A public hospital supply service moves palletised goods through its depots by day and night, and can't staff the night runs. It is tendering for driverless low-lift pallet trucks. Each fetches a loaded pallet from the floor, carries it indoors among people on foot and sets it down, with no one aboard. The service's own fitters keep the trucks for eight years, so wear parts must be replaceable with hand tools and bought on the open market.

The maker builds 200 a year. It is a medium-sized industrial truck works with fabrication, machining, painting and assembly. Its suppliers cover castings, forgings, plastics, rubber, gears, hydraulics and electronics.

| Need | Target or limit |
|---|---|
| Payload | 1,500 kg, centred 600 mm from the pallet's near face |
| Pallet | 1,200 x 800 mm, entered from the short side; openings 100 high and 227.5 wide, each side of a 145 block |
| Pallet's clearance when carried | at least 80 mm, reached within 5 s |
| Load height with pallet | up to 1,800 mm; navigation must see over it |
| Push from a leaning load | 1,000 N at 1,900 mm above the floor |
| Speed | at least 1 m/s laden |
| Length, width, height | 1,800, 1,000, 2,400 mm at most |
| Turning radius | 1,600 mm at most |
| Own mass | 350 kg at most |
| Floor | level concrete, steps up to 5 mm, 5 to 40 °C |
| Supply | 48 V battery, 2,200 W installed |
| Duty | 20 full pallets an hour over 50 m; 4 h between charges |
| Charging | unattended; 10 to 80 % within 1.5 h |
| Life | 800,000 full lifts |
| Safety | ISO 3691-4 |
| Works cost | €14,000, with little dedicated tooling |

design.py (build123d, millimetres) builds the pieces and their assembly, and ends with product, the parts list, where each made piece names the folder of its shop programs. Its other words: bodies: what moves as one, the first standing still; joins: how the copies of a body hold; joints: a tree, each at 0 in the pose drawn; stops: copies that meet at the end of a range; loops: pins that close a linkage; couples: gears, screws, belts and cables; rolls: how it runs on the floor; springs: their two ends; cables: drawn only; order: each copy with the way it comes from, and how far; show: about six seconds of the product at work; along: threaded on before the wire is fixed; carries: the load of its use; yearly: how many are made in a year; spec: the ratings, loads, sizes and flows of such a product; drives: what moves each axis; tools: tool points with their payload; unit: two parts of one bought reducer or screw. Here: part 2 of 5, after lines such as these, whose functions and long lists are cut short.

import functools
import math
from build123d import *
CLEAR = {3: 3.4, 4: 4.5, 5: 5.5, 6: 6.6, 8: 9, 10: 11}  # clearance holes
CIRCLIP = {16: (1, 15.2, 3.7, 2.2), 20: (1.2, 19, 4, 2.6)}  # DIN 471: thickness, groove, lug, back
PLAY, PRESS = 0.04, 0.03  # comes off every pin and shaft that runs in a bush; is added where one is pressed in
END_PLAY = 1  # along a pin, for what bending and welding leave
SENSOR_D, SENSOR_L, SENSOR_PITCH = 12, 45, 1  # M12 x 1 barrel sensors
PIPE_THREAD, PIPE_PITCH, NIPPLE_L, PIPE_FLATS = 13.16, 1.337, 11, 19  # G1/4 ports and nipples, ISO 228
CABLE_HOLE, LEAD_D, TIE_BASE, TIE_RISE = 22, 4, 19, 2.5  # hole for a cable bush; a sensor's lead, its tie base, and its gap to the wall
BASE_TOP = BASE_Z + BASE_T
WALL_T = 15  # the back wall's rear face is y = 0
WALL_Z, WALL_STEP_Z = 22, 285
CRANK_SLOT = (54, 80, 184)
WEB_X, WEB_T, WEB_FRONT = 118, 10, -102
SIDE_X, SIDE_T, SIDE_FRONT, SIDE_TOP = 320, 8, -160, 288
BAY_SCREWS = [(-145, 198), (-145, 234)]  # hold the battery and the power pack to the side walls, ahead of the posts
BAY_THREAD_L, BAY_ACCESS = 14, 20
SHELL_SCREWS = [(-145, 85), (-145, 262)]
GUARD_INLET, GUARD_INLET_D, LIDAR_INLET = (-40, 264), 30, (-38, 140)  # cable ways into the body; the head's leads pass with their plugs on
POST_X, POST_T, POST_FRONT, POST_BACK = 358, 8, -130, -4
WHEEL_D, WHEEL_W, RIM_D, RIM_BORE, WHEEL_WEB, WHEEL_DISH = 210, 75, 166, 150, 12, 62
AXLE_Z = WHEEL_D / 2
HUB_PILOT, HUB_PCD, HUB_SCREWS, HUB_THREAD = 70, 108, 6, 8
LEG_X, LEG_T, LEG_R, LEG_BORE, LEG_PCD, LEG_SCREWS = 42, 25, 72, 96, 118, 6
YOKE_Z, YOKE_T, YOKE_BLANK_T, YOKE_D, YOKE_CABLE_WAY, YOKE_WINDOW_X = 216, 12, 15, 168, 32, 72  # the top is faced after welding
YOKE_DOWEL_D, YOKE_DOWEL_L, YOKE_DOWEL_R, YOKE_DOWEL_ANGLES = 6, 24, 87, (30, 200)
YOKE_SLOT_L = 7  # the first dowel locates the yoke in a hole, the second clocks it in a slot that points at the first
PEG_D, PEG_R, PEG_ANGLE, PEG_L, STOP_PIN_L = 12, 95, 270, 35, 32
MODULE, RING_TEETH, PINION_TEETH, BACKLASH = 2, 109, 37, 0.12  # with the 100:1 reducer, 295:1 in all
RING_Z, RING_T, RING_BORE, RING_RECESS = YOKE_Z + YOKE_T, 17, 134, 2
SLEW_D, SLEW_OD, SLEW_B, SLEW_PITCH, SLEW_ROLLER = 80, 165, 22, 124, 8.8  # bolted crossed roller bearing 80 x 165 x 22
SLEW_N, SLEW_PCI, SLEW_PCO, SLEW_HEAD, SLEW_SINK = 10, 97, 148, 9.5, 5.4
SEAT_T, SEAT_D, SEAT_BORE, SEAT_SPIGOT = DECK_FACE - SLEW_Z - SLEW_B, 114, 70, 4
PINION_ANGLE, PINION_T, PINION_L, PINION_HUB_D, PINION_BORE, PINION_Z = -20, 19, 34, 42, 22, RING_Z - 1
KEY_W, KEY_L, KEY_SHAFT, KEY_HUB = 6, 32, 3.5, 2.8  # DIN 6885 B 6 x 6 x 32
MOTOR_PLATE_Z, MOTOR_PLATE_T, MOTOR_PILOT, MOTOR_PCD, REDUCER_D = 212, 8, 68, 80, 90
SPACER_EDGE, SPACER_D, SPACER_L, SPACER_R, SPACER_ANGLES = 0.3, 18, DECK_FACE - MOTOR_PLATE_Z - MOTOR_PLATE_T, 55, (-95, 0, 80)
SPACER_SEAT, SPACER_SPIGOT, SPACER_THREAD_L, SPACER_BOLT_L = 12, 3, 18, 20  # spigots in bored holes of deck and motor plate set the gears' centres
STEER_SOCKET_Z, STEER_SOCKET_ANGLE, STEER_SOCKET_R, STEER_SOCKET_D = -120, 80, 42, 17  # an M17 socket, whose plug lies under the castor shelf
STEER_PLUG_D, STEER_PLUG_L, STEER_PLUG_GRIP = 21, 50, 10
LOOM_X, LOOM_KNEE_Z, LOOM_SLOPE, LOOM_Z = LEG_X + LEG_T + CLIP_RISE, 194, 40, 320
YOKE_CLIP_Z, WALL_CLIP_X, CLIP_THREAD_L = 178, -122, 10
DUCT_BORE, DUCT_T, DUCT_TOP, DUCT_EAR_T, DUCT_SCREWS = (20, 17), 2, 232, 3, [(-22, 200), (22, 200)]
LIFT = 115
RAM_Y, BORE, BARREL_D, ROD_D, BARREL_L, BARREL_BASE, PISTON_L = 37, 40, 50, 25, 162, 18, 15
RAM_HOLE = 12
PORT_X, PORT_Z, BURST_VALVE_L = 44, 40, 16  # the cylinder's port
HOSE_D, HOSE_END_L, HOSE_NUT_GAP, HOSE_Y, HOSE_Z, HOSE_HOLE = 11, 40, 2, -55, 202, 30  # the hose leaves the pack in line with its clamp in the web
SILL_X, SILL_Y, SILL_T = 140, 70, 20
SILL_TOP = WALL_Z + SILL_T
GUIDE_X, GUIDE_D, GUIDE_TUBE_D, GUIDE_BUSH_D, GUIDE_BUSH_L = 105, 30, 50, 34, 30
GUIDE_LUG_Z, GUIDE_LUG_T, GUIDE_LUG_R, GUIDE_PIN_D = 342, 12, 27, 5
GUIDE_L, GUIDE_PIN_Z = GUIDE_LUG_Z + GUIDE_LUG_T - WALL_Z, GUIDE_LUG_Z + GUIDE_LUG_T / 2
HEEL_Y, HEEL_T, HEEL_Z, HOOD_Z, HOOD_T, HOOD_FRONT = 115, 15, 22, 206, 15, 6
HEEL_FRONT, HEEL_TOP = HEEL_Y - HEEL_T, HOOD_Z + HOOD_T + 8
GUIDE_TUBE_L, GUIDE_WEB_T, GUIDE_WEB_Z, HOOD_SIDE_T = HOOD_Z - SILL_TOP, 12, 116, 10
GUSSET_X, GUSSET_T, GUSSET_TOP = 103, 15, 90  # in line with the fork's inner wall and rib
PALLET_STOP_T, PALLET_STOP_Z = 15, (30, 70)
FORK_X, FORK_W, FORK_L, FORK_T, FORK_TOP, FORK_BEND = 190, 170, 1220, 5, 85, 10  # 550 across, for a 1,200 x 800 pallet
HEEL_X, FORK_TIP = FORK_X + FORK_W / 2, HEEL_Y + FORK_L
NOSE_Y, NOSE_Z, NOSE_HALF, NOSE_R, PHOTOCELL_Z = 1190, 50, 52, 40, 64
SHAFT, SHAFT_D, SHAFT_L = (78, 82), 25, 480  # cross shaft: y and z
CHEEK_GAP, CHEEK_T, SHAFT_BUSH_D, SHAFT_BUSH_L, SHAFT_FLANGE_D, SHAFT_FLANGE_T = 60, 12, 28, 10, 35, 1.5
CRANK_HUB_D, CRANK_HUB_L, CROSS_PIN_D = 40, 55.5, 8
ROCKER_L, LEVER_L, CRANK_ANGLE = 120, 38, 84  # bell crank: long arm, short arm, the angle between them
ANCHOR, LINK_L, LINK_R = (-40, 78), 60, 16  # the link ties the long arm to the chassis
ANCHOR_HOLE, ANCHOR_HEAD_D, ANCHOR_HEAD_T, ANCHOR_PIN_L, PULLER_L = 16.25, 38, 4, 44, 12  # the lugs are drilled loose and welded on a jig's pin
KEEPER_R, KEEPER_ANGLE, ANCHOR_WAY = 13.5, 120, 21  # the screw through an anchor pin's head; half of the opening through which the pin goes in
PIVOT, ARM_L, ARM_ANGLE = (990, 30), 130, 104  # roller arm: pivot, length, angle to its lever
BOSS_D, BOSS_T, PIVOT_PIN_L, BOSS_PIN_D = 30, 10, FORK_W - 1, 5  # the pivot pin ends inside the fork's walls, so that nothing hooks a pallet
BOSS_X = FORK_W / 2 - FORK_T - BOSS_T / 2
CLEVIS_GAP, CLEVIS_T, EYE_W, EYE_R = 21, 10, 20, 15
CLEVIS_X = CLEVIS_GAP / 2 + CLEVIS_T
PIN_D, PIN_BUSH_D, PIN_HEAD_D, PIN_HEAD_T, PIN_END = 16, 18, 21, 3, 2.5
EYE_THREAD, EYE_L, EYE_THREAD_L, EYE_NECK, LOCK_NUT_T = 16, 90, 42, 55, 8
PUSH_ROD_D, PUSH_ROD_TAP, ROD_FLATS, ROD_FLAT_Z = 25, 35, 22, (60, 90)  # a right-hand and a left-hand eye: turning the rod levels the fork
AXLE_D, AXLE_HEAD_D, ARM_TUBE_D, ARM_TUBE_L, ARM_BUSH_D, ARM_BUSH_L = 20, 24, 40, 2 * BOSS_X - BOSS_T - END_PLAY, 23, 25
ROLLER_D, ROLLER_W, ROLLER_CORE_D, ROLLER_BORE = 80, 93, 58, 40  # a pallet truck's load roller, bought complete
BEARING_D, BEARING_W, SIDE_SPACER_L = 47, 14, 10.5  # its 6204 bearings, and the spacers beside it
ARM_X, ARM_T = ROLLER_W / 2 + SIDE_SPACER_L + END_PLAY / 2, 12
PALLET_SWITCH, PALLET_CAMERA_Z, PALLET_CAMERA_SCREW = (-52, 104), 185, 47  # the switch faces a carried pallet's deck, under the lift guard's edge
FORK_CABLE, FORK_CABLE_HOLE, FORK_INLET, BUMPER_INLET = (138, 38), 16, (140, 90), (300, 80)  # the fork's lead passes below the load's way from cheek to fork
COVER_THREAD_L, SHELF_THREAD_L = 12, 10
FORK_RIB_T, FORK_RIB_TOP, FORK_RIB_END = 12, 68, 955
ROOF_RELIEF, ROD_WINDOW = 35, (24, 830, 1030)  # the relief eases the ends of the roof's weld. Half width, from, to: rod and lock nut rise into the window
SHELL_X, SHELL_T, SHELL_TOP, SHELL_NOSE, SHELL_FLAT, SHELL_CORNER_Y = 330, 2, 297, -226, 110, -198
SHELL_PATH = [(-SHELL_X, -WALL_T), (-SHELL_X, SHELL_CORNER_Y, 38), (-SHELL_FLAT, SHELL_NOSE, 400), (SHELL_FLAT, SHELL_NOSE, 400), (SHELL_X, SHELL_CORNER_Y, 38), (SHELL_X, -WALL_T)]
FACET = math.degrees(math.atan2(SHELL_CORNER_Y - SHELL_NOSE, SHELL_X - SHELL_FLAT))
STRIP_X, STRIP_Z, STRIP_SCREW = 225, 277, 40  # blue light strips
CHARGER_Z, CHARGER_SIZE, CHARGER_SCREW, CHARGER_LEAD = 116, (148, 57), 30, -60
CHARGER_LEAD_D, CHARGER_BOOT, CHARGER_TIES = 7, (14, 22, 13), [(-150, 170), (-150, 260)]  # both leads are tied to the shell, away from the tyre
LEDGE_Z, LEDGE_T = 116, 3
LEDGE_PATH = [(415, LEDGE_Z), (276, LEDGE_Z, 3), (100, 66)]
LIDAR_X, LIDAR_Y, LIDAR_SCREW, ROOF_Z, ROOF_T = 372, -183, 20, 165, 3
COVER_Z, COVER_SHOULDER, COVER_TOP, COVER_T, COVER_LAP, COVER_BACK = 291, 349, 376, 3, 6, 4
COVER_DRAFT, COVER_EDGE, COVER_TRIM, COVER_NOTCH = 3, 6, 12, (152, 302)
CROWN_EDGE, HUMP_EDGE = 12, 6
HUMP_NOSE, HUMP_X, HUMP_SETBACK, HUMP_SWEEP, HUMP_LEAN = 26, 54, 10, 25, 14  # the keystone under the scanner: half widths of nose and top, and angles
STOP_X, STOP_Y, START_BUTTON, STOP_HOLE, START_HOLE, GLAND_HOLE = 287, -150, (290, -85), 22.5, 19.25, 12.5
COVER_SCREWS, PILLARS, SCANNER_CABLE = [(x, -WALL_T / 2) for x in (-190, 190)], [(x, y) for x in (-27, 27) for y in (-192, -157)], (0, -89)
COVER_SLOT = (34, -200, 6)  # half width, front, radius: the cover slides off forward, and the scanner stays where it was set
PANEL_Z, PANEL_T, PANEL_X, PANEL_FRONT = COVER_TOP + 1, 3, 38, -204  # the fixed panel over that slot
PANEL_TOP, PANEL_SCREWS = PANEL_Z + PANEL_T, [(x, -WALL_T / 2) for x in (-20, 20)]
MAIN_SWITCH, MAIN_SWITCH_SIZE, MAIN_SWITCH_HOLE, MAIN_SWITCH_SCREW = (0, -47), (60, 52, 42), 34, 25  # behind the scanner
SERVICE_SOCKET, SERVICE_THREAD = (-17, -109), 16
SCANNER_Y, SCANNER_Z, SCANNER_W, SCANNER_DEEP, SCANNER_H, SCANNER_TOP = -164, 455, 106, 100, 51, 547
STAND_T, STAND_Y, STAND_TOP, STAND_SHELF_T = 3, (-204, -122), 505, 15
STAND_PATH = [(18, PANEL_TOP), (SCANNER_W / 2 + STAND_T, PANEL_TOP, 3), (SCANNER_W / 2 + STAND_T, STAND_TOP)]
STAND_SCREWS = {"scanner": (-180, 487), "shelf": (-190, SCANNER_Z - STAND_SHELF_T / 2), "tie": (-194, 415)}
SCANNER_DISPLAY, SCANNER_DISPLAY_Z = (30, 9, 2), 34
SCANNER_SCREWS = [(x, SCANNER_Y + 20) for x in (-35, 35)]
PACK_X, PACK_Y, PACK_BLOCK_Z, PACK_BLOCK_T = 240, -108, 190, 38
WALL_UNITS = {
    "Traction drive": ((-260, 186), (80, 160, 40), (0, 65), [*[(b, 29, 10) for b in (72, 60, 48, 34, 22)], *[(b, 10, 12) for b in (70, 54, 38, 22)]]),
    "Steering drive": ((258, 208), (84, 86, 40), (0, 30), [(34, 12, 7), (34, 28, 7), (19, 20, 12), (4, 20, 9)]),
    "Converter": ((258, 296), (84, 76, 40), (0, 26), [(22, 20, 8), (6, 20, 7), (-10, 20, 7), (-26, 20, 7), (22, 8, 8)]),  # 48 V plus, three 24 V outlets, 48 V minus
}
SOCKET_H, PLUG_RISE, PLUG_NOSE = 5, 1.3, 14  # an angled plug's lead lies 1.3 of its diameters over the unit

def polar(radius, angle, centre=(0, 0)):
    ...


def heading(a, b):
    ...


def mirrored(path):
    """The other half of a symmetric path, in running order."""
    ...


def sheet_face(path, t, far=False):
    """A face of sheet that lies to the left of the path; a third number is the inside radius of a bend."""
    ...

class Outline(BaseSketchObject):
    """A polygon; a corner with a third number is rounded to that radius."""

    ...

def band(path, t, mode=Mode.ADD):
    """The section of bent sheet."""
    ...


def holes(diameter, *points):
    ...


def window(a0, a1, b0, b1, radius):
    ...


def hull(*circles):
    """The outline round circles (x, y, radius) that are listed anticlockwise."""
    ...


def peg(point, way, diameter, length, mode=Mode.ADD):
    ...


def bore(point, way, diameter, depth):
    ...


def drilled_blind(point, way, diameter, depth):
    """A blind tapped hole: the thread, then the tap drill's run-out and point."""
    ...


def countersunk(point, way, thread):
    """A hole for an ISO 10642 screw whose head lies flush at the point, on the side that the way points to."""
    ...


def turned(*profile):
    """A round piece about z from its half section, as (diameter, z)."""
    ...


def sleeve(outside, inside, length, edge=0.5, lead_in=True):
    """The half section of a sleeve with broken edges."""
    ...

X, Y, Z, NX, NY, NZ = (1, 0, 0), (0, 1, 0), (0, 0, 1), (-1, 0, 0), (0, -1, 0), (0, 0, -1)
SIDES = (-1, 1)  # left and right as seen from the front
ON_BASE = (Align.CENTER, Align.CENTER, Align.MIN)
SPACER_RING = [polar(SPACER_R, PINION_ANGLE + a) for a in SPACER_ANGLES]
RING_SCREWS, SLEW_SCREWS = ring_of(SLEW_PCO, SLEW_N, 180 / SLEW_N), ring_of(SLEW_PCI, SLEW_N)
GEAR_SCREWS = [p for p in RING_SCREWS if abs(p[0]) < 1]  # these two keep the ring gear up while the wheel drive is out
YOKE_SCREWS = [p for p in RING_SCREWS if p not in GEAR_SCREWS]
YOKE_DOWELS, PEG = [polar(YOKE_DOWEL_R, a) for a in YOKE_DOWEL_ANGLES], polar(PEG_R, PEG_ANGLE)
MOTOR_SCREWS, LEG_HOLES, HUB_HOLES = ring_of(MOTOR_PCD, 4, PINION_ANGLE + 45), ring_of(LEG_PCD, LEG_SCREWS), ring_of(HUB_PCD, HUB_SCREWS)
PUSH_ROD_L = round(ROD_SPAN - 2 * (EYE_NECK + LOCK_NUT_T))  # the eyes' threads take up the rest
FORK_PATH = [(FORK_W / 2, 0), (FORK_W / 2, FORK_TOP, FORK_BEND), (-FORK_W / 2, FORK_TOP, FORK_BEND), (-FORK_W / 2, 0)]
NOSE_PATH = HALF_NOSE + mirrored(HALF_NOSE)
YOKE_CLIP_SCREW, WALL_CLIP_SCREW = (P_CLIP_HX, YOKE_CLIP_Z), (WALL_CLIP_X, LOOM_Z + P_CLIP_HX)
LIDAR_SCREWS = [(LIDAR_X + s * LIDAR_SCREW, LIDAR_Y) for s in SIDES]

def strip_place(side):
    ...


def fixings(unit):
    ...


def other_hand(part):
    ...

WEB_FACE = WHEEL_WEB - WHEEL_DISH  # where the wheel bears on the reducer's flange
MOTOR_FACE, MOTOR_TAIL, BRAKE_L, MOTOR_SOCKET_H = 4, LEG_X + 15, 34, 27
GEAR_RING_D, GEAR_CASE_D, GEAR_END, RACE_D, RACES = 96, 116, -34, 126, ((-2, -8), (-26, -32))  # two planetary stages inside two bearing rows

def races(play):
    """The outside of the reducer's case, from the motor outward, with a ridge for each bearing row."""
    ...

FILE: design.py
def make_reducer_case():
    """The fixed ring gear of both stages, which carries the output's bearings."""
    return turned((19, MOTOR_FACE), (GEAR_CASE_D, MOTOR_FACE), *races(0), (GEAR_CASE_D, GEAR_END), (GEAR_RING_D, GEAR_END), (GEAR_RING_D, 0), (19, 0))


def make_reducer_output():
    """Wheel flange, bearing drum and the planets on their carrier, drawn as one"""
    end, mouth, floor, planets = -WHEEL_DISH - 4, MOTOR_FACE - 2, GEAR_END - 1, GEAR_RING_D - 0.2
    with BuildPart() as output:
        add(turned((0, end), (HUB_PILOT - 0.05, end, 2), (HUB_PILOT - 0.05, WEB_FACE), (140, WEB_FACE), (140, mouth), (GEAR_CASE_D + 0.1, mouth), *races(0.1), (GEAR_CASE_D + 0.1, floor),
                   (planets, floor), (planets, -1), (18, -1), (18, -37), (0, -37)))
        for a, b in HUB_HOLES:
            bore((a, b, WEB_FACE), Z, HUB_THREAD, 12)
    return output.part


def make_wheel_hub():
    w = WHEEL_W / 2
    with BuildPart() as hub:
        add(turned((HUB_PILOT, -WHEEL_DISH), (RIM_D, -WHEEL_DISH, 10), (RIM_D, w), (RIM_BORE, w), (RIM_BORE, WEB_FACE, 4), (HUB_PILOT, WEB_FACE)))
        for a, b in HUB_HOLES:
            bore((a, b, -WHEEL_DISH), Z, CLEAR[HUB_THREAD], WHEEL_WEB)
    return hub.part


def make_tyre():
    w = WHEEL_W / 2
    return turned((RIM_D, -w), (WHEEL_D, -w, 6), (WHEEL_D, w, 6), (RIM_D, w))


def make_yoke_leg():
    top, way, half = YOKE_Z - AXLE_Z, YOKE_CABLE_WAY / 2, 58
    with BuildPart() as leg:
        with BuildSketch(Plane.YZ):
            Circle(LEG_R)
            Outline((LEG_R - 1, 10), (half, top), (way, top), (way, top - 29, 6), (-way, top - 29, 6), (-way, top), (-half, top), (1 - LEG_R, 10))
            holes(LEG_BORE, (0, 0))
            holes(CLEAR[8], *LEG_HOLES)
        extrude(amount=LEG_T)
        for d, (y, z) in ((5, YOKE_CLIP_SCREW), *[(4, p) for p in DUCT_SCREWS]):
            drilled_blind((LEG_T, y, z - AXLE_Z), NX, d, CLIP_THREAD_L)
    return leg.part


def make_yoke_top():
    with BuildPart() as top:
        with BuildSketch():
            hull(*[circle for a, b in YOKE_DOWELS for circle in ((a, b, 7), (0, 0, YOKE_D / 2))])
            window(0, YOKE_WINDOW_X, -YOKE_CABLE_WAY / 2, YOKE_CABLE_WAY / 2, 8)
            holes(5, *YOKE_SCREWS)
            holes(YOKE_DOWEL_D, YOKE_DOWELS[0])
            with Locations(YOKE_DOWELS[1]):
                SlotOverall(YOKE_SLOT_L, YOKE_DOWEL_D, rotation=heading(*YOKE_DOWELS), mode=Mode.SUBTRACT)
        extrude(amount=YOKE_T)
    return top.part


def make_loom_duct():
    """Leads the loom through the leg's notch and the yoke's window, clear of their edges and of the tyre."""
    (width, height), face, up = DUCT_BORE, LEG_X + LEG_T, polar(1, 180 - LOOM_SLOPE)
    section = Plane((LOOM_X, 0, LOOM_KNEE_Z), NY, (up[0], 0, up[1]))
    with BuildPart() as duct:
        with BuildSketch(section):
            RectangleRounded(width + 2 * DUCT_T, height + 2 * DUCT_T, 3 + DUCT_T)
        extrude(amount=90, both=True)
        split(bisect_by=Plane.XY.offset(DUCT_TOP), keep=Keep.BOTTOM)
        split(bisect_by=Plane.YZ.offset(face + DUCT_EAR_T), keep=Keep.BOTTOM)
        with BuildSketch(Plane.YZ.offset(face)):
            hull(*[(y, z, 6) for y, z in DUCT_SCREWS])
            holes(CLEAR[4], *DUCT_SCREWS)
        extrude(amount=DUCT_EAR_T)
        with BuildSketch(section):
            RectangleRounded(width, height, 3)
        extrude(amount=90, both=True, mode=Mode.SUBTRACT)
    return duct.part


class Gear(BaseSketchObject):
    """An involute spur gear of 20 degrees, with a tooth on the x axis."""

    def __init__(self, teeth):
        pitch = MODULE * teeth / 2
        base, root, tip = pitch * math.cos(math.radians(20)), pitch - 1.25 * MODULE, pitch + MODULE
        involute = lambda r: math.tan(math.acos(min(base / r, 1))) - math.acos(min(base / r, 1))
        half = lambda r: math.degrees((math.pi * MODULE / 2 - BACKLASH) / (2 * pitch) + involute(pitch) - involute(r))
        edges = []
        for a in (360 * k / teeth for k in range(teeth)):
            rise, fall = ([polar(r, a + s * half(r)) for r in (root, pitch, tip)[::-s]] for s in SIDES)
            edges += [Edge.make_three_point_arc(*rise), Edge.make_line(rise[-1], fall[0]), Edge.make_three_point_arc(*fall), Edge.make_line(fall[-1], polar(root, a + 360 / teeth - half(root)))]
        super().__init__(Face(Wire(edges)))


def make_ring_gear():
    with BuildPart() as gear:
        with BuildSketch():
            Gear(RING_TEETH)
            holes(RING_BORE, (0, 0))
            holes(CLEAR[5], *YOKE_SCREWS)
            holes(5, *GEAR_SCREWS)
            holes(YOKE_DOWEL_D, *YOKE_DOWELS)
            holes(PEG_D, PEG)
        extrude(amount=RING_T)
        bore((0, 0, RING_T), NZ, SLEW_OD + PLAY, RING_RECESS)  # centres on the slewing bearing
    return gear.part


def make_pinion():
    with BuildPart() as pinion:
        with BuildSketch():
            Gear(PINION_TEETH)
        extrude(amount=PINION_T)
        peg((0, 0, 0), Z, PINION_HUB_D, PINION_L)
        with BuildSketch():
            Circle(PINION_BORE / 2)
            Rectangle(PINION_BORE / 2 + KEY_HUB, KEY_W, align=(Align.MIN, Align.CENTER))
        extrude(amount=PINION_L, mode=Mode.SUBTRACT)
    return pinion.part


def make_slewing_outer_ring():
    p, h, c = SLEW_PITCH + 0.5, SLEW_ROLLER * 0.707, SLEW_B / 2
    with BuildPart() as ring:
        add(turned((p, 0), (SLEW_OD - 2, 0), (SLEW_OD, 1), (SLEW_OD, SLEW_B - 1), (SLEW_OD - 2, SLEW_B), (p, SLEW_B), (p, c + h), (p + 2 * h, c), (p, c - h)))
        with Locations(*[(a, b, SLEW_B) for a, b in RING_SCREWS]):
            CounterBoreHole(CLEAR[5] / 2, SLEW_HEAD / 2, SLEW_SINK)
    return ring.part


def make_slewing_inner_ring():
    p, h, c = SLEW_PITCH, SLEW_ROLLER * 0.707, SLEW_B / 2
    with BuildPart() as ring:  # the row of crossed rollers is drawn as one ridge
        add(turned((SLEW_D + 2, 0), (p - 0.5, 0), (p - 0.5, c - h), (p, c - h), (p + 2 * h, c), (p, c + h), (p - 0.5, c + h), (p - 0.5, SLEW_B), (SLEW_D + 2, SLEW_B), (SLEW_D, SLEW_B - 1), (SLEW_D, 1)))
        for a, b in SLEW_SCREWS:
            bore((a, b, 0), Z, 5, SLEW_B)
    return ring.part


SPIGOT_D = SLEW_D - PLAY
SEAT_PROFILE = [(SEAT_BORE + 2, -SEAT_SPIGOT), (SPIGOT_D - 1, -SEAT_SPIGOT), (SPIGOT_D, 0.5 - SEAT_SPIGOT), (SPIGOT_D, 0), (SEAT_D, 0), (SEAT_D, SEAT_T), (SPIGOT_D, SEAT_T), (SPIGOT_D, SEAT_T + SEAT_SPIGOT - 0.5),
                (SPIGOT_D - 1, SEAT_T + SEAT_SPIGOT), (SEAT_BORE + 2, SEAT_T + SEAT_SPIGOT), (SEAT_BORE, SEAT_T + SEAT_SPIGOT - 1), (SEAT_BORE, 1 - SEAT_SPIGOT)]


def make_bearing_seat():
    """Centres the slewing bearing in the deck and keeps its outer ring clear."""
    with BuildPart() as seat:
        add(turned(*SEAT_PROFILE))
        for a, b in SLEW_SCREWS:
            bore((a, b, 0), Z, CLEAR[5], SEAT_T)
    return seat.part


def make_motor_plate():
    with BuildPart() as plate:
        with BuildSketch():
            hull(*[(a, b, 12) for a, b in SPACER_RING], (0, 0, REDUCER_D / 2 + 4))
            holes(MOTOR_PILOT, (0, 0))
            holes(CLEAR[6], *MOTOR_SCREWS)
            holes(SPACER_SEAT, *SPACER_RING)
        extrude(amount=MOTOR_PLATE_T)
    return plate.part


def make_motor_spacer():
    d = SPACER_SEAT - PLAY
    end = [(0, -SPACER_SPIGOT), (d - 1, -SPACER_SPIGOT), (d, 0.5 - SPACER_SPIGOT), (d, 0), (SPACER_D, 0)]
    with BuildPart() as spacer:
        add(turned(*end, *[(size, SPACER_L - z) for size, z in reversed(end)]))
        drilled_blind((0, 0, -SPACER_SPIGOT), Z, 8, SPACER_THREAD_L)
        drilled_blind((0, 0, SPACER_L + SPACER_SPIGOT), NZ, 8, SPACER_THREAD_L)
    return spacer.part


STEER_SOCKET_WAY = (*polar(1, STEER_SOCKET_ANGLE), 0)


def make_steering_motor():
    """Servo motor, absolute encoder and two-stage planetary reducer, whose output stage is of size 90; z = 0 is its flange."""
    pilot = MOTOR_PILOT - PLAY
    with BuildPart() as motor:
        add(turned((0, -148), (50, -148, 3), (50, -132), (60, -132), (60, -76), (70, -76), (70, -45), (REDUCER_D, -45, 2), (REDUCER_D, 0), (pilot, 0), (pilot, 5), (pilot - 2, 6),
                   (30.1, 6), (30.1, -16), (40.1, -16), (40.1, -24.1), (0, -24.1)))
        for a, b in MOTOR_SCREWS:
            bore((a, b, 0), NZ, 6, 14)
        peg((0, 0, STEER_SOCKET_Z), STEER_SOCKET_WAY, STEER_SOCKET_D, STEER_SOCKET_R)  # socket
    return motor.part


def make_steering_plug():
    return straight_plug(STEER_PLUG_D, STEER_PLUG_L, STEER_SOCKET_D, STEER_PLUG_GRIP)


SHOULDER = PINION_Z - MOTOR_PLATE_Z
STEER_SHAFT_TOP, KEY_Z = SHOULDER + PINION_L - 0.5, SHOULDER + PINION_L / 2


def make_steering_shaft():
    d = PINION_BORE + 0.01  # k6
    with BuildPart() as shaft:
        add(turned((0, -24), (40, -24), (40, -16.1), (30, -16.1), (30, SHOULDER), (d, SHOULDER), (d, STEER_SHAFT_TOP - 0.5), (d - 1, STEER_SHAFT_TOP), (0, STEER_SHAFT_TOP)))
        with Locations((PINION_BORE / 2 - KEY_SHAFT, 0, KEY_Z - KEY_L / 2)):
            Box(KEY_W, KEY_W, PINION_L, align=(Align.MIN, Align.CENTER, Align.MIN), mode=Mode.SUBTRACT)
        bore((0, 0, STEER_SHAFT_TOP), NZ, 8, 20)
    return shaft.part


def make_key():
    with BuildPart() as key:
        Box(KEY_L, KEY_W, KEY_W, align=ON_BASE)
        chamfer(key.edges(), 0.3)
    return key.part


# ---------------------------------------------------------------- lift
PISTON_Z = BARREL_BASE + LIFT + 1
RAM_L = HOOD_Z + LIFT - SILL_TOP - PISTON_Z


def make_cylinder_barrel():
    gland = PISTON_Z + PISTON_L
    with BuildPart() as barrel:
        add(turned((0, 0), (BARREL_D, 0), (BARREL_D, BARREL_L - 3), (BARREL_D - 6, BARREL_L), (ROD_D + 0.1, BARREL_L), (ROD_D + 0.1, gland), (BORE, gland), (BORE, BARREL_BASE), (0, BARREL_BASE)))
        bore((0, 0, 0), Z, 10, 14)
        with Locations((BORE / 2 + 1, 0, 6)):
            Box(PORT_X + 11 - BORE / 2, 22, PORT_Z - 6, align=(Align.MIN, Align.CENTER, Align.MIN))
        bore((PORT_X, 0, PORT_Z), NZ, PIPE_THREAD, NIPPLE_L + 3)
        bore((PORT_X, 0, PORT_Z), NZ, 6, PORT_Z - BARREL_BASE + 1)
        bore((PORT_X, 0, BARREL_BASE + 2), NX, 4, PORT_X - 10)
    return barrel.part


def make_cylinder_ram():
    with BuildPart() as ram:
        add(turned((0, 0), (BORE - 0.1, 0), (BORE - 0.1, PISTON_L), (ROD_D, PISTON_L), (ROD_D, RAM_L), (0, RAM_L)))
        bore((0, 0, RAM_L), NZ, 10, 20)
    return ram.part


def make_burst_valve():
    """Sits in the cylinder's port, and shuts if the oil leaves faster than the lowering valve lets it. Its disc is left out"""
    with BuildPart() as valve:
        with BuildSketch():
            RegularPolygon(PIPE_FLATS / 2, 6, major_radius=False)
        extrude(amount=BURST_VALVE_L)
        peg((0, 0, -NIPPLE_L), Z, PIPE_THREAD, BURST_VALVE_L + 2 * NIPPLE_L)
        bore((0, 0, -NIPPLE_L), Z, 5, BURST_VALVE_L + 2 * NIPPLE_L)
    return valve.part


def make_hose_end():
    """Swivel nut and crimped ferrule, which are stiff over their whole length."""
    with BuildPart() as end:
        with BuildSketch():
            RegularPolygon(PIPE_FLATS / 2, 6, major_radius=False)
        extrude(amount=15)
        add(turned((0, 15), (HOSE_D, 15), (HOSE_D, 18), (HOSE_D + 4, 18), (HOSE_D + 4, HOSE_END_L, 1), (0, HOSE_END_L)))
        bore((0, 0, 0), Z, PIPE_THREAD, NIPPLE_L - HOSE_NUT_GAP)
        bore((0, 0, 0), Z, 4, HOSE_END_L)
    return end.part


def make_hose_clamp():
    """Slit, so that it goes on after the hose's end has passed the web. The hole squeezes it onto the hose."""
    with BuildPart() as clamp:
        add(turned((HOSE_D, -WEB_T - 2, 1), (HOSE_HOLE - 3, -WEB_T - 2), (HOSE_HOLE, -WEB_T), (HOSE_HOLE, 0), (HOSE_HOLE + 6, 0), (HOSE_HOLE + 6, 3, 1), (HOSE_D, 3, 1)))
        Box(0.3, HOSE_HOLE, 4 * WEB_T, align=(Align.CENTER, Align.MAX, Align.CENTER), mode=Mode.SUBTRACT)
    return clamp.part


PACK_PORT, PUMP_TERMINALS, PACK_TOP = (-42, HOSE_Y - PACK_Y, HOSE_Z - PACK_BLOCK_Z), [(-24, 9), (-24, -9)], PACK_BLOCK_T + 108


def make_power_pack():
    """Tank, valve block and pump motor on one axis; the block reaches to the side wall with a pad."""
    reach, top = SIDE_X - PACK_X, PACK_BLOCK_T
    with BuildPart() as pack:
        with BuildSketch():
            Outline((-42, -46, 4), (reach, -46), (reach, 44), (-42, 44, 4))
        extrude(amount=top)
        with Locations((reach, BAY_SCREWS[0][0] - PACK_Y, -4)):
            Box(18, 24, 60, align=(Align.MAX, Align.CENTER, Align.MIN))
        add(turned((0, -62), (82, -62, 10), (82, 0), (0, 0)))
        peg((55, 8, top), Z, 22, 20)  # filler and breather
        add(turned((0, top), (80, top), (80, top + 92), (72, top + 92), (72, PACK_TOP, 5), (0, PACK_TOP)))
        peg((0, -46, top / 2), NY, 30, 32)  # lowering valve
        peg((0, -78, top / 2), NY, 18, 8)  # its knob lets the load down without power
        peg((45, -46, top / 2), NY, 18, 20)  # relief valve
        with Locations(PACK_PORT):  # elbow with a G1/4 nipple
            Box(12, 18, 18, align=(Align.MIN, Align.CENTER, Align.CENTER))
        peg(PACK_PORT, NX, PIPE_THREAD, NIPPLE_L)
        bore((PACK_PORT[0] - NIPPLE_L, *PACK_PORT[1:]), X, 5, NIPPLE_L + 8)
        for a, b in PUMP_TERMINALS:
            peg((a, b, PACK_TOP), Z, 11, SOCKET_H)
        for y, z in BAY_SCREWS:
            bore((reach, y - PACK_Y, z - PACK_BLOCK_Z), NX, 8, BAY_THREAD_L)
    return pack.part

def make_guide_bar():
    with BuildPart() as bar:
        Cylinder((GUIDE_D - PLAY) / 2, GUIDE_L, align=ON_BASE)
        chamfer(bar.edges().filter_by(GeomType.CIRCLE), 0.4)
        bore((-GUIDE_D, 0, GUIDE_PIN_Z - WALL_Z), X, GUIDE_PIN_D, 2 * GUIDE_D)
    return bar.part


def make_guide_tube():
    return turned(*sleeve(GUIDE_TUBE_D, GUIDE_BUSH_D, GUIDE_TUBE_L))


def make_guide_web():
    with BuildPart() as web:
        with BuildSketch(Plane.YZ):
            front = RAM_Y + GUIDE_TUBE_D / 2
            Outline((front, GUIDE_WEB_Z), (HEEL_FRONT, GUIDE_WEB_Z), (HEEL_FRONT, HOOD_Z), (front, HOOD_Z))
        extrude(amount=GUIDE_WEB_T)
    return web.part


def make_heel_gusset():
    """Backs the fork's inner wall and rib against the guide tube. It passes over the sill and under the cross shaft."""
    front, low, (y, z), way = RAM_Y + GUIDE_TUBE_D / 2, SILL_TOP + 3, SHAFT, SHAFT_D / 2 + 3
    with BuildPart() as gusset:
        with BuildSketch(Plane.YZ):
            Outline((front, low), (SILL_Y + 8, low, 12), (HEEL_FRONT - 5, HEEL_Z), (HEEL_FRONT, HEEL_Z), (HEEL_FRONT, GUSSET_TOP), (y + way, GUSSET_TOP), (y + way, z - way, way), (front, z - way))
        extrude(amount=GUSSET_T)
    return gusset.part


# ---------------------------------------------------------------- fork frame
def make_heel_plate():
    near, far = (FORK_X + s * CRANK_SLOT[0] / 2 for s in SIDES)
    notch = [(near, HEEL_Z), (near, 113, 6), (far, 113, 6), (far, HEEL_Z), (HEEL_X, HEEL_Z), (HEEL_X, HEEL_TOP)]
    with BuildPart() as plate:
        with BuildSketch(Plane.XZ):
            Outline(*notch, *mirrored(notch))
            holes(FORK_CABLE_HOLE, *[(s * FORK_CABLE[0], FORK_CABLE[1]) for s in SIDES])
            holes(12, fixings(WALL_UNITS["Steering drive"])[0])  # with the forks down, a driver reaches the steering drive's lower screw
            holes(SENSOR_D, PALLET_SWITCH)
            window(-37, 37, PALLET_CAMERA_Z - 11, PALLET_CAMERA_Z + 11, 8)
        extrude(amount=HEEL_T)
        for s in SIDES:
            countersunk((s * PALLET_CAMERA_SCREW, 0, PALLET_CAMERA_Z), Y, 4)
    return plate.part


def make_pallet_stop():
    """Meets the pallet's middle block, and keeps pallet and load off the lift guard."""
    half, (low, high) = FORK_X - FORK_W / 2, PALLET_STOP_Z
    with BuildPart() as stop:
        with BuildSketch(Plane.XZ):
            Outline((-half, low), (half, low), (half, high), (-half, high))
        extrude(amount=PALLET_STOP_T)
    return stop.part


def make_lift_plate():
    with BuildPart() as plate:
        with BuildSketch():
            half = [(40, HOOD_FRONT + 10), (53, HOOD_FRONT + 2), (84, HOOD_FRONT + 2), (88, HOOD_FRONT), (HEEL_X, HOOD_FRONT), (HEEL_X, HEEL_FRONT)]  # passes the gear guard and its screws
            Outline(*half, *mirrored(half))
            holes(GUIDE_BUSH_D + 2, *[(s * GUIDE_X, RAM_Y) for s in SIDES])
            holes(RAM_HOLE, (0, RAM_Y))  # lets the ram find its place before its screw is tightened
        extrude(amount=HOOD_T)
    return plate.part


def make_cheek():
    y, z = SHAFT
    with BuildPart() as cheek:
        with BuildSketch(Plane.YZ):
            Outline((y - 30, z - 30, 28), (HEEL_FRONT, z - 30), (HEEL_FRONT, HOOD_Z), (y - 30, HOOD_Z))
            holes(SHAFT_BUSH_D, SHAFT)
        extrude(amount=CHEEK_T)
    return cheek.part


def make_hood_side():
    with BuildPart() as side:
        with BuildSketch(Plane.YZ):
            Outline((HOOD_FRONT, 60, 10), (50, HEEL_Z + 10, 10), (HEEL_FRONT, HEEL_Z + 10), (HEEL_FRONT, HOOD_Z), (HOOD_FRONT, HOOD_Z))
            holes(SHAFT_D + 3, SHAFT)  # the cross shaft goes in through it
        extrude(amount=HOOD_SIDE_T)
    return side.part


def make_fork():
    (y, z), slot, (half, start, end) = PIVOT, CRANK_SLOT[0] / 2, ROD_WINDOW
    with BuildPart() as fork:
        with BuildSketch(Plane.XZ.offset(-NOSE_Y)):
            band(FORK_PATH, FORK_T)
        extrude(amount=NOSE_Y - HEEL_Y)
        with BuildSketch(Plane.YZ):
            Outline((HEEL_Y - 5, HEEL_Z), (y - 70, HEEL_Z, 60), (y - 25, z - 21, 40), (y + 25, z - 21, 40), (y + 70, HEEL_Z + 4, 60), (NOSE_Y - 70, HEEL_Z + 4, 60), (NOSE_Y, NOSE_Z), (NOSE_Y + 5, NOSE_Z),
                    (NOSE_Y + 5, FORK_TOP + 5), (HEEL_Y - 5, FORK_TOP + 5))
            holes(AXLE_D, PIVOT)
        extrude(amount=FORK_W, both=True, mode=Mode.INTERSECT)
        with BuildSketch(Plane.XY.offset(FORK_TOP)):  # windows over the crank, over the rod's end with its lock nut, and over the rollers
            Outline((-slot, HEEL_Y - 1), (slot, HEEL_Y - 1), (slot, HEEL_Y + ROOF_RELIEF, 20), (-slot, HEEL_Y + ROOF_RELIEF, 20))
            Outline((-half, start, 20), (half, start, 20), (half, end, 8), (-half, end, 8))
            Outline((-58, y + ARM_L - 45, 8), (58, y + ARM_L - 45, 8), (58, y + ARM_L + 35, 8), (-58, y + ARM_L + 35, 8))
        extrude(amount=-FORK_T, mode=Mode.SUBTRACT)
    return fork.part


def make_fork_rib():
    """Doubles the fork's side wall between the heel and the roller arm."""
    with BuildPart() as rib:
        with BuildSketch(Plane.YZ):
            Outline((HEEL_Y, HEEL_Z), (FORK_RIB_END, HEEL_Z), (FORK_RIB_END, FORK_RIB_TOP, 10), (HEEL_Y, FORK_RIB_TOP))
        extrude(amount=FORK_RIB_T)
    return rib.part


def make_pivot_boss():
    with BuildPart() as boss:
        Cylinder(BOSS_D / 2, BOSS_T)
        Cylinder(AXLE_D / 2, BOSS_T, mode=Mode.SUBTRACT)
        bore((-BOSS_D, 0, 0), X, BOSS_PIN_D, 2 * BOSS_D)
    return boss.part


def make_nose_plate():
    half = [(FORK_W / 2, NOSE_Y), (NOSE_HALF, FORK_TIP, NOSE_R + FORK_T)]
    with BuildPart() as plate:
        with BuildSketch():
            Outline(*half, *mirrored(half))
        extrude(amount=FORK_T)
    return plate.part


def make_nose_band():
    with BuildPart() as nose:
        with BuildSketch(Plane.XY.offset(NOSE_Z)):
            band(NOSE_PATH, FORK_T)
        extrude(amount=FORK_TOP - FORK_T - NOSE_Z)
        bore((0, FORK_TIP, PHOTOCELL_Z), NY, SENSOR_D, FORK_T)
    return nose.part


# ---------------------------------------------------------------- linkage
# Levers are drawn with their pivot at the origin and their long arm along y.
def make_cross_shaft():
    with BuildPart() as shaft:
        Cylinder((SHAFT_D - PLAY) / 2, SHAFT_L)
        chamfer(shaft.edges().filter_by(GeomType.CIRCLE), 0.4)
        for s in SIDES:
            bore((0, -SHAFT_D, s * FORK_X), Y, CROSS_PIN_D, 2 * SHAFT_D)
    return shaft.part


def make_shaft_bush():
    """Rolled from strip: its flange stands on z = 0, its joint lies at -y."""
    with BuildPart() as bush:
        peg((0, 0, 0), NZ, SHAFT_BUSH_D, SHAFT_BUSH_L)
        chamfer(bush.edges().sort_by(Axis.Z)[0], 0.6, 0.6 * math.tan(math.radians(20)), reference=bush.faces().filter_by(GeomType.CYLINDER)[0])
        peg((0, 0, 0), Z, SHAFT_FLANGE_D, SHAFT_FLANGE_T)
        Cylinder(SHAFT_D / 2, 3 * SHAFT_BUSH_L, mode=Mode.SUBTRACT)
        fillet(bush.edges().filter_by(GeomType.CIRCLE).group_by(Axis.Z)[-1].sort_by(SortBy.RADIUS)[0], 0.9 * SHAFT_FLANGE_T)
        Box(0.1 + 0.008 * SHAFT_BUSH_D, SHAFT_FLANGE_D, 3 * SHAFT_BUSH_L, align=(Align.CENTER, Align.MAX, Align.CENTER), mode=Mode.SUBTRACT)
    return bush.part


def make_crank_hub():
    """Its pin lies along the long arm: with the forks up, a punch reaches it through the heel plate's notch and drives it out between the crank plates."""
    with BuildPart() as hub:
        add(turned(*sleeve(CRANK_HUB_D, SHAFT_D, CRANK_HUB_L)))
        bore((0, -CRANK_HUB_D, CRANK_HUB_L / 2), Y, CROSS_PIN_D, 2 * CRANK_HUB_D)
    return hub.part


CRANK_PINS = [(ROCKER_L, 0), polar(LEVER_L, CRANK_ANGLE)]
LEVER_PIN = polar(LEVER_L, ARM_ANGLE)


def make_crank_plate():
    with BuildPart() as plate:
        with BuildSketch(Plane.YZ):
            hull((0, 0, CRANK_HUB_D / 2 + 8), (*CRANK_PINS[0], LINK_R + 1), (*CRANK_PINS[1], EYE_R + 1))
            holes(CRANK_HUB_D + 0.3, (0, 0))
            holes(PIN_D, *CRANK_PINS)
        extrude(amount=CLEVIS_T)
    return plate.part


def make_link():
    with BuildPart() as link:
        with BuildSketch(Plane.YZ):
            with Locations((LINK_L / 2, 0)):
                SlotCenterToCenter(LINK_L, 2 * LINK_R + 4)
            holes(PIN_BUSH_D, (0, 0), (LINK_L, 0))
        extrude(amount=EYE_W)
    return link.part


def make_rod_eye():
    """An eye bolt: its bore lies along x, its shank along z."""
    with BuildPart() as eye:
        Sphere(EYE_R)
        Cylinder(EYE_THREAD / 2, EYE_L, align=ON_BASE)
        chamfer(eye.edges().sort_by(Axis.Z)[-1], 1.5)
        Box(EYE_W, 3 * EYE_R, 3 * EYE_L, mode=Mode.INTERSECT)
        bore((-EYE_W, 0, 0), X, PIN_BUSH_D, 2 * EYE_W)
    return eye.part


def make_left_hand_rod_eye():
    return make_rod_eye()


def make_push_rod():
    with BuildPart() as rod:
        Cylinder(PUSH_ROD_D / 2, PUSH_ROD_L, align=ON_BASE)
        drilled_blind((0, 0, 0), Z, EYE_THREAD, PUSH_ROD_TAP)
        drilled_blind((0, 0, PUSH_ROD_L), NZ, EYE_THREAD, PUSH_ROD_TAP)
        for s in SIDES:  # spanner flats, at the end with the right-hand thread
            with Locations((s * (ROD_FLATS + PUSH_ROD_D) / 2, 0, ROD_FLAT_Z[0])):
                Box(PUSH_ROD_D, PUSH_ROD_D, ROD_FLAT_Z[1] - ROD_FLAT_Z[0], align=ON_BASE, mode=Mode.SUBTRACT)
    return rod.part


def headed_pin(size, head, cheek, grip):
    """The half section of a pin that is pressed into the cheek under its head, so that it turns only in its bush. Its circlip's groove begins at z = grip."""
    d, tight, (t, groove, _, _) = size - PLAY, size + PRESS, CIRCLIP[size]
    end = grip + t + 0.1 + PIN_END
    return [(0, -PIN_HEAD_T), (head, -PIN_HEAD_T), (head, 0), (tight, 0), (tight, cheek - 0.5), (d, cheek - 0.5),
            (d, grip), (groove, grip), (groove, grip + t + 0.1), (d, grip + t + 0.1), (d, end - 1), (d - 2, end), (0, end)]


PIN_GRIP, AXLE_GRIP = (width + END_PLAY for width in (2 * CLEVIS_X, 2 * (ARM_X + ARM_T)))
CLEVIS_PIN, AXLE_PIN = (PIN_D, PIN_HEAD_D, CLEVIS_T, PIN_GRIP), (AXLE_D, AXLE_HEAD_D, ARM_T, AXLE_GRIP)


def make_clevis_pin():
    return turned(*headed_pin(*CLEVIS_PIN))


def make_anchor_pin():
    """A slip fit. A screw through its head keeps it in and from turning, and a puller takes the thread in its middle."""
    d = PIN_D - PLAY
    with BuildPart() as pin:
        add(turned((0, -ANCHOR_HEAD_T), (ANCHOR_HEAD_D, -ANCHOR_HEAD_T), (ANCHOR_HEAD_D, 0), (d, 0), (d, ANCHOR_PIN_L - 2), (d - 4, ANCHOR_PIN_L), (0, ANCHOR_PIN_L)))
        bore((KEEPER_R, 0, 0), NZ, CLEAR[5], ANCHOR_HEAD_T)
        drilled_blind((0, 0, -ANCHOR_HEAD_T), Z, 6, PULLER_L)
    return pin.part


def make_pivot_pin():
    with BuildPart() as pin:
        Cylinder((AXLE_D - PLAY) / 2, PIVOT_PIN_L)
        chamfer(pin.edges().filter_by(GeomType.CIRCLE), 0.4)
        bore((-AXLE_D, 0, BOSS_X), X, BOSS_PIN_D, 2 * AXLE_D)
    return pin.part


def make_roller_axle():
    return turned(*headed_pin(*AXLE_PIN))


ARM_BOSS_R, ARM_UNDERSIDE = 27, -13  # the plates hook over the tube, which leaves room to the floor


def make_arm_tube():
    return turned(*sleeve(ARM_TUBE_D, ARM_BUSH_D, ARM_TUBE_L))


def make_arm_plate():
    with BuildPart() as plate:
        with BuildSketch(Plane.YZ):
            hull((0, 0, ARM_BOSS_R), (ARM_L, 0, 20))
            Outline((-40, ARM_UNDERSIDE), (-40, -40), (85, -40), (85, -23), (30, ARM_UNDERSIDE, 60), mode=Mode.SUBTRACT)
            holes(ARM_TUBE_D + 0.3, (0, 0))
            holes(AXLE_D, (ARM_L, 0))
        extrude(amount=ARM_T)
    return plate.part


def make_arm_lever():
    with BuildPart() as lever:
        with BuildSketch(Plane.YZ):
            hull((0, 0, ARM_BOSS_R), (*LEVER_PIN, EYE_R))
            with Locations((0, ARM_UNDERSIDE)):
                Rectangle(80, 40, align=(Align.CENTER, Align.MAX), mode=Mode.SUBTRACT)
            holes(ARM_TUBE_D + 0.3, (0, 0))
            holes(PIN_D, LEVER_PIN)
        extrude(amount=CLEVIS_T)
    return lever.part


BEARING_SPACER_D, BEARING_SPACER_BORE = 28, AXLE_D + 0.5


def make_roller_core():
    end = [(ROLLER_BORE, BEARING_W), (BEARING_D, BEARING_W), *sleeve(ROLLER_CORE_D, BEARING_D, ROLLER_W)[:4]]
    return turned(*end, *[(d, ROLLER_W - z) for d, z in reversed(end)])


def make_roller_tread():
    return turned((ROLLER_CORE_D, 0), (ROLLER_D, 0, 3), (ROLLER_D, ROLLER_W, 3), (ROLLER_CORE_D, ROLLER_W))


def make_bearing_spacer():
    return turned(*sleeve(BEARING_SPACER_D, BEARING_SPACER_BORE, ROLLER_W - 2 * BEARING_W, SPACER_EDGE, False))


def make_side_spacer():
    return turned(*sleeve(BEARING_SPACER_D, BEARING_SPACER_BORE, SIDE_SPACER_L, SPACER_EDGE, False))


# ---------------------------------------------------------------- shell and cover
def make_shell():
    with BuildPart() as shell:
        with BuildSketch(Plane.XY.offset(BASE_TOP)):
            band(SHELL_PATH, SHELL_T)
        extrude(amount=SHELL_TOP - BASE_TOP)
        with BuildSketch(Plane.YZ):
            for (y, z), way in ((GUARD_INLET, GUARD_INLET_D / 2 + 1), (LIDAR_INLET, CABLE_HOLE / 2 + 1)):  # cable ways
                Outline((y - way, z - way, 10), (0, z - way), (0, z + way), (y - way, z + way, 10))
            with Locations(*SHELL_SCREWS):
                Circle(CLEAR[6] / 2)
            with Locations(*BAY_SCREWS):
                Circle(BAY_ACCESS / 2)
        extrude(amount=SHELL_X + 1, both=True, mode=Mode.SUBTRACT)
        with BuildSketch(Plane.XZ.offset(-SHELL_NOSE)):
            with Locations(*[(s * CHARGER_SCREW, CHARGER_Z) for s in SIDES]):
                Circle(CLEAR[4] / 2)
            with Locations((CHARGER_LEAD, CHARGER_Z)):
                RectangleRounded(CHARGER_BOOT[0] + 2, CHARGER_BOOT[1] + 2, 4)
        extrude(amount=-SHELL_T, mode=Mode.SUBTRACT)
        for side in SIDES:
            for x, d in ((-STRIP_SCREW, CLEAR[4]), (0, 8), (STRIP_SCREW, CLEAR[4])):
                with Locations(strip_place(side) * Pos(x, 0, 0)):
                    Cylinder(d / 2, 4 * SHELL_T, mode=Mode.SUBTRACT)
    return shell.part


SHELL_ROOM = sheet_face(sheet_face(SHELL_PATH, SHELL_T)[::-1], 0.2, far=True)  # the shell's outline, with a weld gap


def make_right_ledge():
    """The shelf of a corner lidar, which runs on as the shell's chin."""
    x = LEDGE_PATH[0][0]
    with BuildPart() as ledge:
        with BuildSketch(Plane.XZ):
            band(LEDGE_PATH, LEDGE_T)
        extrude(amount=260)
        with BuildSketch():
            Outline((90, -244), (290, -228), (x - 1, -228, 30), (x - 1, -120, 40), (396, -WALL_T, 8), (POST_X + POST_T + 4, -WALL_T, 4), (POST_X + POST_T + 4, POST_FRONT - 4, 3), (90, POST_FRONT - 4))
            Outline(*SHELL_ROOM, mode=Mode.SUBTRACT)
            holes(CLEAR[4], *LIDAR_SCREWS)
        extrude(amount=2 * LEDGE_Z, mode=Mode.INTERSECT)
    return ledge.part


def make_left_ledge():
    return other_hand(make_right_ledge())


def make_lidar_roof():
    with BuildPart() as roof:
        with BuildSketch():
            Outline((305, -190), (328, -222, 12), (408, -222, 25), (408, -140, 15), (305, -140))
            Outline(*SHELL_ROOM, mode=Mode.SUBTRACT)
        extrude(amount=ROOF_T)
    return roof.part


def facetted(*planes, radius=0):
    """The convex solid behind planes (point, outward normal), with all edges above its foot rounded."""
    with BuildPart() as solid:
        with Locations((0, -100, COVER_Z)):
            Box(900, 500, 300)
        for point, normal in planes:
            split(bisect_by=Plane(origin=point, z_dir=normal), keep=Keep.BOTTOM)
        if radius:
            foot = solid.part.bounding_box().min.Z
            fillet([e for e in solid.edges() if e.center().Z > foot + 0.1], radius)
    return solid.part


def cover_form(inset):
    """The cover's outside, or with the wall as inset its inside, which is the forming tool. It runs past the trim lines."""
    def face(point, normal, both=False):
        n = Vector(normal).normalized()
        p = Vector(point) - n * inset
        return [(p, n), *([(Vector(-p.X, p.Y, p.Z), Vector(-n.X, n.Y, n.Z))] if both else [])]

    lean, front, side = math.tan(math.radians(COVER_DRAFT)), SHELL_NOSE - COVER_LAP, SHELL_X + COVER_LAP
    facet, under = math.radians(FACET), COVER_Z - COVER_TRIM
    back = face((0, COVER_BACK + 25, COVER_Z), (0, 1, lean))
    skirt = facetted(*face((0, front, COVER_Z), (0, -1, lean)), *face((SHELL_FLAT, front, COVER_Z), (math.sin(facet), -math.cos(facet), lean), True), *face((side, 0, COVER_Z), (1, 0, lean), True),
                     *back, *face((0, 0, COVER_SHOULDER), Z), ((0, 0, under), NZ))
    slope, buried = lambda run: (COVER_TOP - COVER_SHOULDER) / run, ((0, 0, COVER_SHOULDER - inset - 1), NZ)
    crown = facetted(*face((0, front + 12, COVER_SHOULDER), (0, -slope(50), 1)), *face((SHELL_FLAT, front + 12, COVER_SHOULDER), (slope(50) * math.sin(facet), -slope(50), 1), True),
                     *face((256, 0, COVER_SHOULDER), (slope(26), 0, 1), True), *face((0, COVER_BACK + 16, COVER_SHOULDER), (0, 1, 0.2)), *face((0, 0, COVER_TOP), Z), buried, radius=CROWN_EDGE - inset)
    nose, rake = front + HUMP_SETBACK, math.tan(math.radians(HUMP_LEAN))
    hump = facetted(*face((0, nose, COVER_SHOULDER), (0, -1, rake)), *face((HUMP_NOSE, nose, COVER_SHOULDER), (*polar(1, HUMP_SWEEP - 90), rake), True), *face((HUMP_X, 0, COVER_TOP), (1, 0, 1.2), True),
                    *face((0, 0, COVER_TOP), Z), ((0, -150, 0), Y), buried, radius=HUMP_EDGE - inset)
    with BuildPart() as form:
        add(skirt)
        upright = [e for e in form.edges() if abs(e.tangent_at().Z) > 0.9]
        fillet([e for e in upright if abs(e.center().X) > 300 and e.center().Y < 0], 40 + COVER_LAP - inset - 4)
        fillet([e for e in form.edges() if abs(e.tangent_at().Z) > 0.9 and abs(abs(e.center().X) - SHELL_FLAT) < 5], 400 - inset)
        fillet([e for e in form.edges() if abs(e.tangent_at().Z) > 0.9 and e.center().Y > COVER_BACK], 14 - inset)
        fillet(form.faces().sort_by(Axis.Z)[-1].edges(), COVER_EDGE - inset)
        add(crown)
        add(hump)
    return form.part


COVER_HOLES = [(STOP_HOLE, (s * STOP_X, STOP_Y), COVER_SHOULDER) for s in SIDES] + [(START_HOLE, START_BUTTON, COVER_SHOULDER)] + [(6, p, COVER_TOP) for p in COVER_SCREWS]
NOTCH_R = 6


def make_cover():
    (half, top), (slot, front, radius) = COVER_NOTCH, COVER_SLOT
    with BuildPart() as cover:
        add(cover_form(0))
        add(cover_form(COVER_T), mode=Mode.SUBTRACT)
        split(bisect_by=Plane.XY.offset(COVER_Z))
        split(bisect_by=Plane.XZ.offset(-COVER_BACK))  # open toward the fork frame
        with BuildSketch(Plane.XZ.offset(200)):
            Outline((-half, COVER_Z - 10), (half, COVER_Z - 10), (half, top, NOTCH_R), (-half, top, NOTCH_R))
        extrude(amount=50, mode=Mode.SUBTRACT)
        with BuildSketch(Plane.XY.offset(COVER_TOP + 1)):
            Outline((-slot, front, radius), (slot, front, radius), (slot, COVER_BACK + 10), (-slot, COVER_BACK + 10))
        extrude(amount=-20, mode=Mode.SUBTRACT)
        for d, (x, y), z in COVER_HOLES:
            bore((x, y, z + 1), NZ, d, COVER_T + 10)
    return cover.part


MAIN_SWITCH_SCREWS = [(MAIN_SWITCH[0] + s * MAIN_SWITCH_SCREW, MAIN_SWITCH[1]) for s in SIDES]


def make_centre_panel():
    with BuildPart() as panel:
        with BuildSketch():
            Outline((-PANEL_X, PANEL_FRONT, 5), (PANEL_X, PANEL_FRONT, 5), (PANEL_X, COVER_BACK, 3), (-PANEL_X, COVER_BACK, 3))
            holes(CLEAR[6], *PILLARS)
            holes(CLEAR[5], *PANEL_SCREWS)
            holes(CLEAR[4], *MAIN_SWITCH_SCREWS)
            holes(MAIN_SWITCH_HOLE, MAIN_SWITCH)
            holes(GLAND_HOLE, SCANNER_CABLE)
            holes(SERVICE_THREAD + 0.5, SERVICE_SOCKET)
        extrude(amount=PANEL_T)
    return panel.part


# ---------------------------------------------------------------- fittings of the body
def make_light_strip():
    with BuildPart() as strip:
        with BuildSketch():
            Outline((-54, -9, 6), (54, -9, 6), (66, 9, 2), (-66, 9, 2))
        extrude(amount=9)
        fillet(strip.faces().sort_by(Axis.Z)[-1].edges(), 1.5)
        for s in SIDES:
            bore((s * STRIP_SCREW, 0, 0), Z, 4, 7)
    return strip.part


PAD_SIZE, PAD_X, CHARGER_T = (58, 34), 31, 11


def make_charging_block():
    with BuildPart() as block:
        with BuildSketch():
            RectangleRounded(*CHARGER_SIZE, 10)
        extrude(amount=CHARGER_T)
        fillet(block.faces().sort_by(Axis.Z)[-1].edges(), 2)
        with BuildSketch(Plane.XY.offset(CHARGER_T)):
            with GridLocations(2 * PAD_X, 1, 2, 1):
                RectangleRounded(*PAD_SIZE, 5)
        extrude(amount=-3, mode=Mode.SUBTRACT)
        for s in SIDES:
            bore((s * CHARGER_SCREW, 0, 0), Z, 4, 7)
        with BuildSketch():  # the angled boot turns both leads along the shell
            with Locations((CHARGER_LEAD, 0)):
                RectangleRounded(*CHARGER_BOOT[:2], 3)
        extrude(amount=-CHARGER_BOOT[2])
    return block.part


def make_charging_pad():
    with BuildPart() as pad:
        with BuildSketch():
            RectangleRounded(*PAD_SIZE, 5)
        extrude(amount=3.5)
    return pad.part


def make_corner_lidar():
    with BuildPart() as lidar:
        with BuildSketch():
            RectangleRounded(60, 60, 14)
        extrude(amount=22)
        add(turned((0, 22), (54, 22), (58, 42), (60, 42), (60, 46, 2), (0, 46)))
        for s in SIDES:
            bore((s * LIDAR_SCREW, 0, 0), Z, 4, 9)
    return lidar.part


def make_stop_body():
    """Collar, threaded neck and two normally closed contacts; z = 0 is the panel's face."""
    return turned((0, -36), (19, -36), (19, -13), (22, -13), (22, 0), (29.5, 0), (29.5, 9, 1), (18, 9), (18, 3), (0, 3))


def make_stop_head():
    return turned((0, 3), (18, 3), (18, 15), (40, 15, 1.5), (40, 31, 8), (0, 31))


def make_start_button():
    return turned((0, -30), (17, -30), (17, -14), (19, -14), (19, 0), (22, 0), (22, 2), (20.4, 3), (14.5, 3), (14.5, 6, 1), (0, 6))


MAIN_TERMINALS = [(s, b, z, d) for s in SIDES for b, z, d in ((15, -28, 11), (-15, -16, 9))]  # in and out, of the main pole and the control pole


def make_main_switch():  # z = 0 is the panel's underside
    with BuildPart() as switch:
        Box(*MAIN_SWITCH_SIZE, align=(Align.CENTER, Align.CENTER, Align.MAX))
        fillet(switch.edges().filter_by(Axis.Z), 4)
        peg((0, 0, 0), Z, MAIN_SWITCH_HOLE - 0.5, 10)
        with BuildSketch(Plane.YZ):  # the handle, with an eye for a padlock
            Outline((-16, 10), (16, 10), (16, 30, 6), (-16, 30, 6))
            holes(8, (0, 21))
        extrude(amount=4, both=True)
        for s, b, z, d in MAIN_TERMINALS:
            peg((s * MAIN_SWITCH_SIZE[0] / 2, b, z), (s, 0, 0), d, 3)
        for s in SIDES:
            bore((s * MAIN_SWITCH_SCREW, 0, 0), NZ, 4, 10)
    return switch.part


def make_service_socket():  # with its cap on; z = 0 is the panel's face
    return turned((0, -16), (12, -16), (12, -10), (SERVICE_THREAD, -10), (SERVICE_THREAD, 0), (20, 0), (20, 3), (15, 3), (15, 14, 2), (0, 14))


def make_gland():  # M12 x 1.5
    with BuildPart() as gland:
        add(turned((7, -8), (12, -8), (12, 5.5), (16.8, 5.5), (16.8, 22, 4), (7, 22)))
        with BuildSketch():
            RegularPolygon(15 / 2, 6, major_radius=False)
            holes(7, (0, 0))
        extrude(amount=3.5)
    return gland.part


def make_scanner():
    top = SCANNER_TOP - SCANNER_Z
    with BuildPart() as scanner:
        with BuildSketch():
            RectangleRounded(SCANNER_W, SCANNER_DEEP, 10)
        extrude(amount=SCANNER_H)
        fillet(scanner.faces().sort_by(Axis.Z)[-1].edges(), 4)
        add(turned((0, SCANNER_H), (76, SCANNER_H), (85, top - 8), (85, top, 5), (0, top)))
        with BuildSketch(Plane.XZ.offset(SCANNER_DEEP / 2)):
            with Locations((0, SCANNER_DISPLAY_Z)):
                RectangleRounded(*SCANNER_DISPLAY)
        extrude(amount=-1, mode=Mode.SUBTRACT)
        y, z = STAND_SCREWS["scanner"]
        for s in SIDES:
            bore((s * SCANNER_W / 2, y - SCANNER_Y, z - SCANNER_Z), (-s, 0, 0), 5, 10)
        for x, y in SCANNER_SCREWS:
            bore((x, y - SCANNER_Y, 0), Z, 5, 12)
        peg((0, SCANNER_DEEP / 2, 22), Y, 12, SOCKET_H)
    return scanner.part


def make_right_scanner_leg():
    with BuildPart() as stand:
        with BuildSketch(Plane.XZ):
            band(STAND_PATH, STAND_T)
        extrude(amount=250)
        with BuildSketch(Plane.YZ):
            Outline((STAND_Y[0], COVER_TOP - 5), (STAND_Y[1], COVER_TOP - 5), (STAND_Y[1], STAND_TOP - 1, 16), (STAND_Y[0], STAND_TOP - 1, 6))
            holes(CLEAR[5], *STAND_SCREWS.values())
            holes(22, (-165, 440), (-150, 408))
        extrude(amount=SCANNER_W, both=True, mode=Mode.INTERSECT)
        for x, y in PILLARS[2:]:
            bore((x, y, PANEL_TOP), Z, CLEAR[6], STAND_T)
    return stand.part


def make_left_scanner_leg():
    return other_hand(make_right_scanner_leg())


def make_scanner_shelf():
    half = SCANNER_W / 2
    with BuildPart() as shelf:
        with BuildSketch():
            Outline((-half, -212, 5), (half, -212, 5), (half, -178, 3), (half - 8, -172, 3), (half - 8, -130, 5), (8 - half, -130, 5), (8 - half, -172, 3), (-half, -178, 3))
            holes(CLEAR[5], *SCANNER_SCREWS)
        extrude(amount=STAND_SHELF_T)
        for s in SIDES:
            drilled_blind((s * half, STAND_SCREWS["shelf"][0], STAND_SHELF_T / 2), (-s, 0, 0), 5, SHELF_THREAD_L)
    return shelf.part
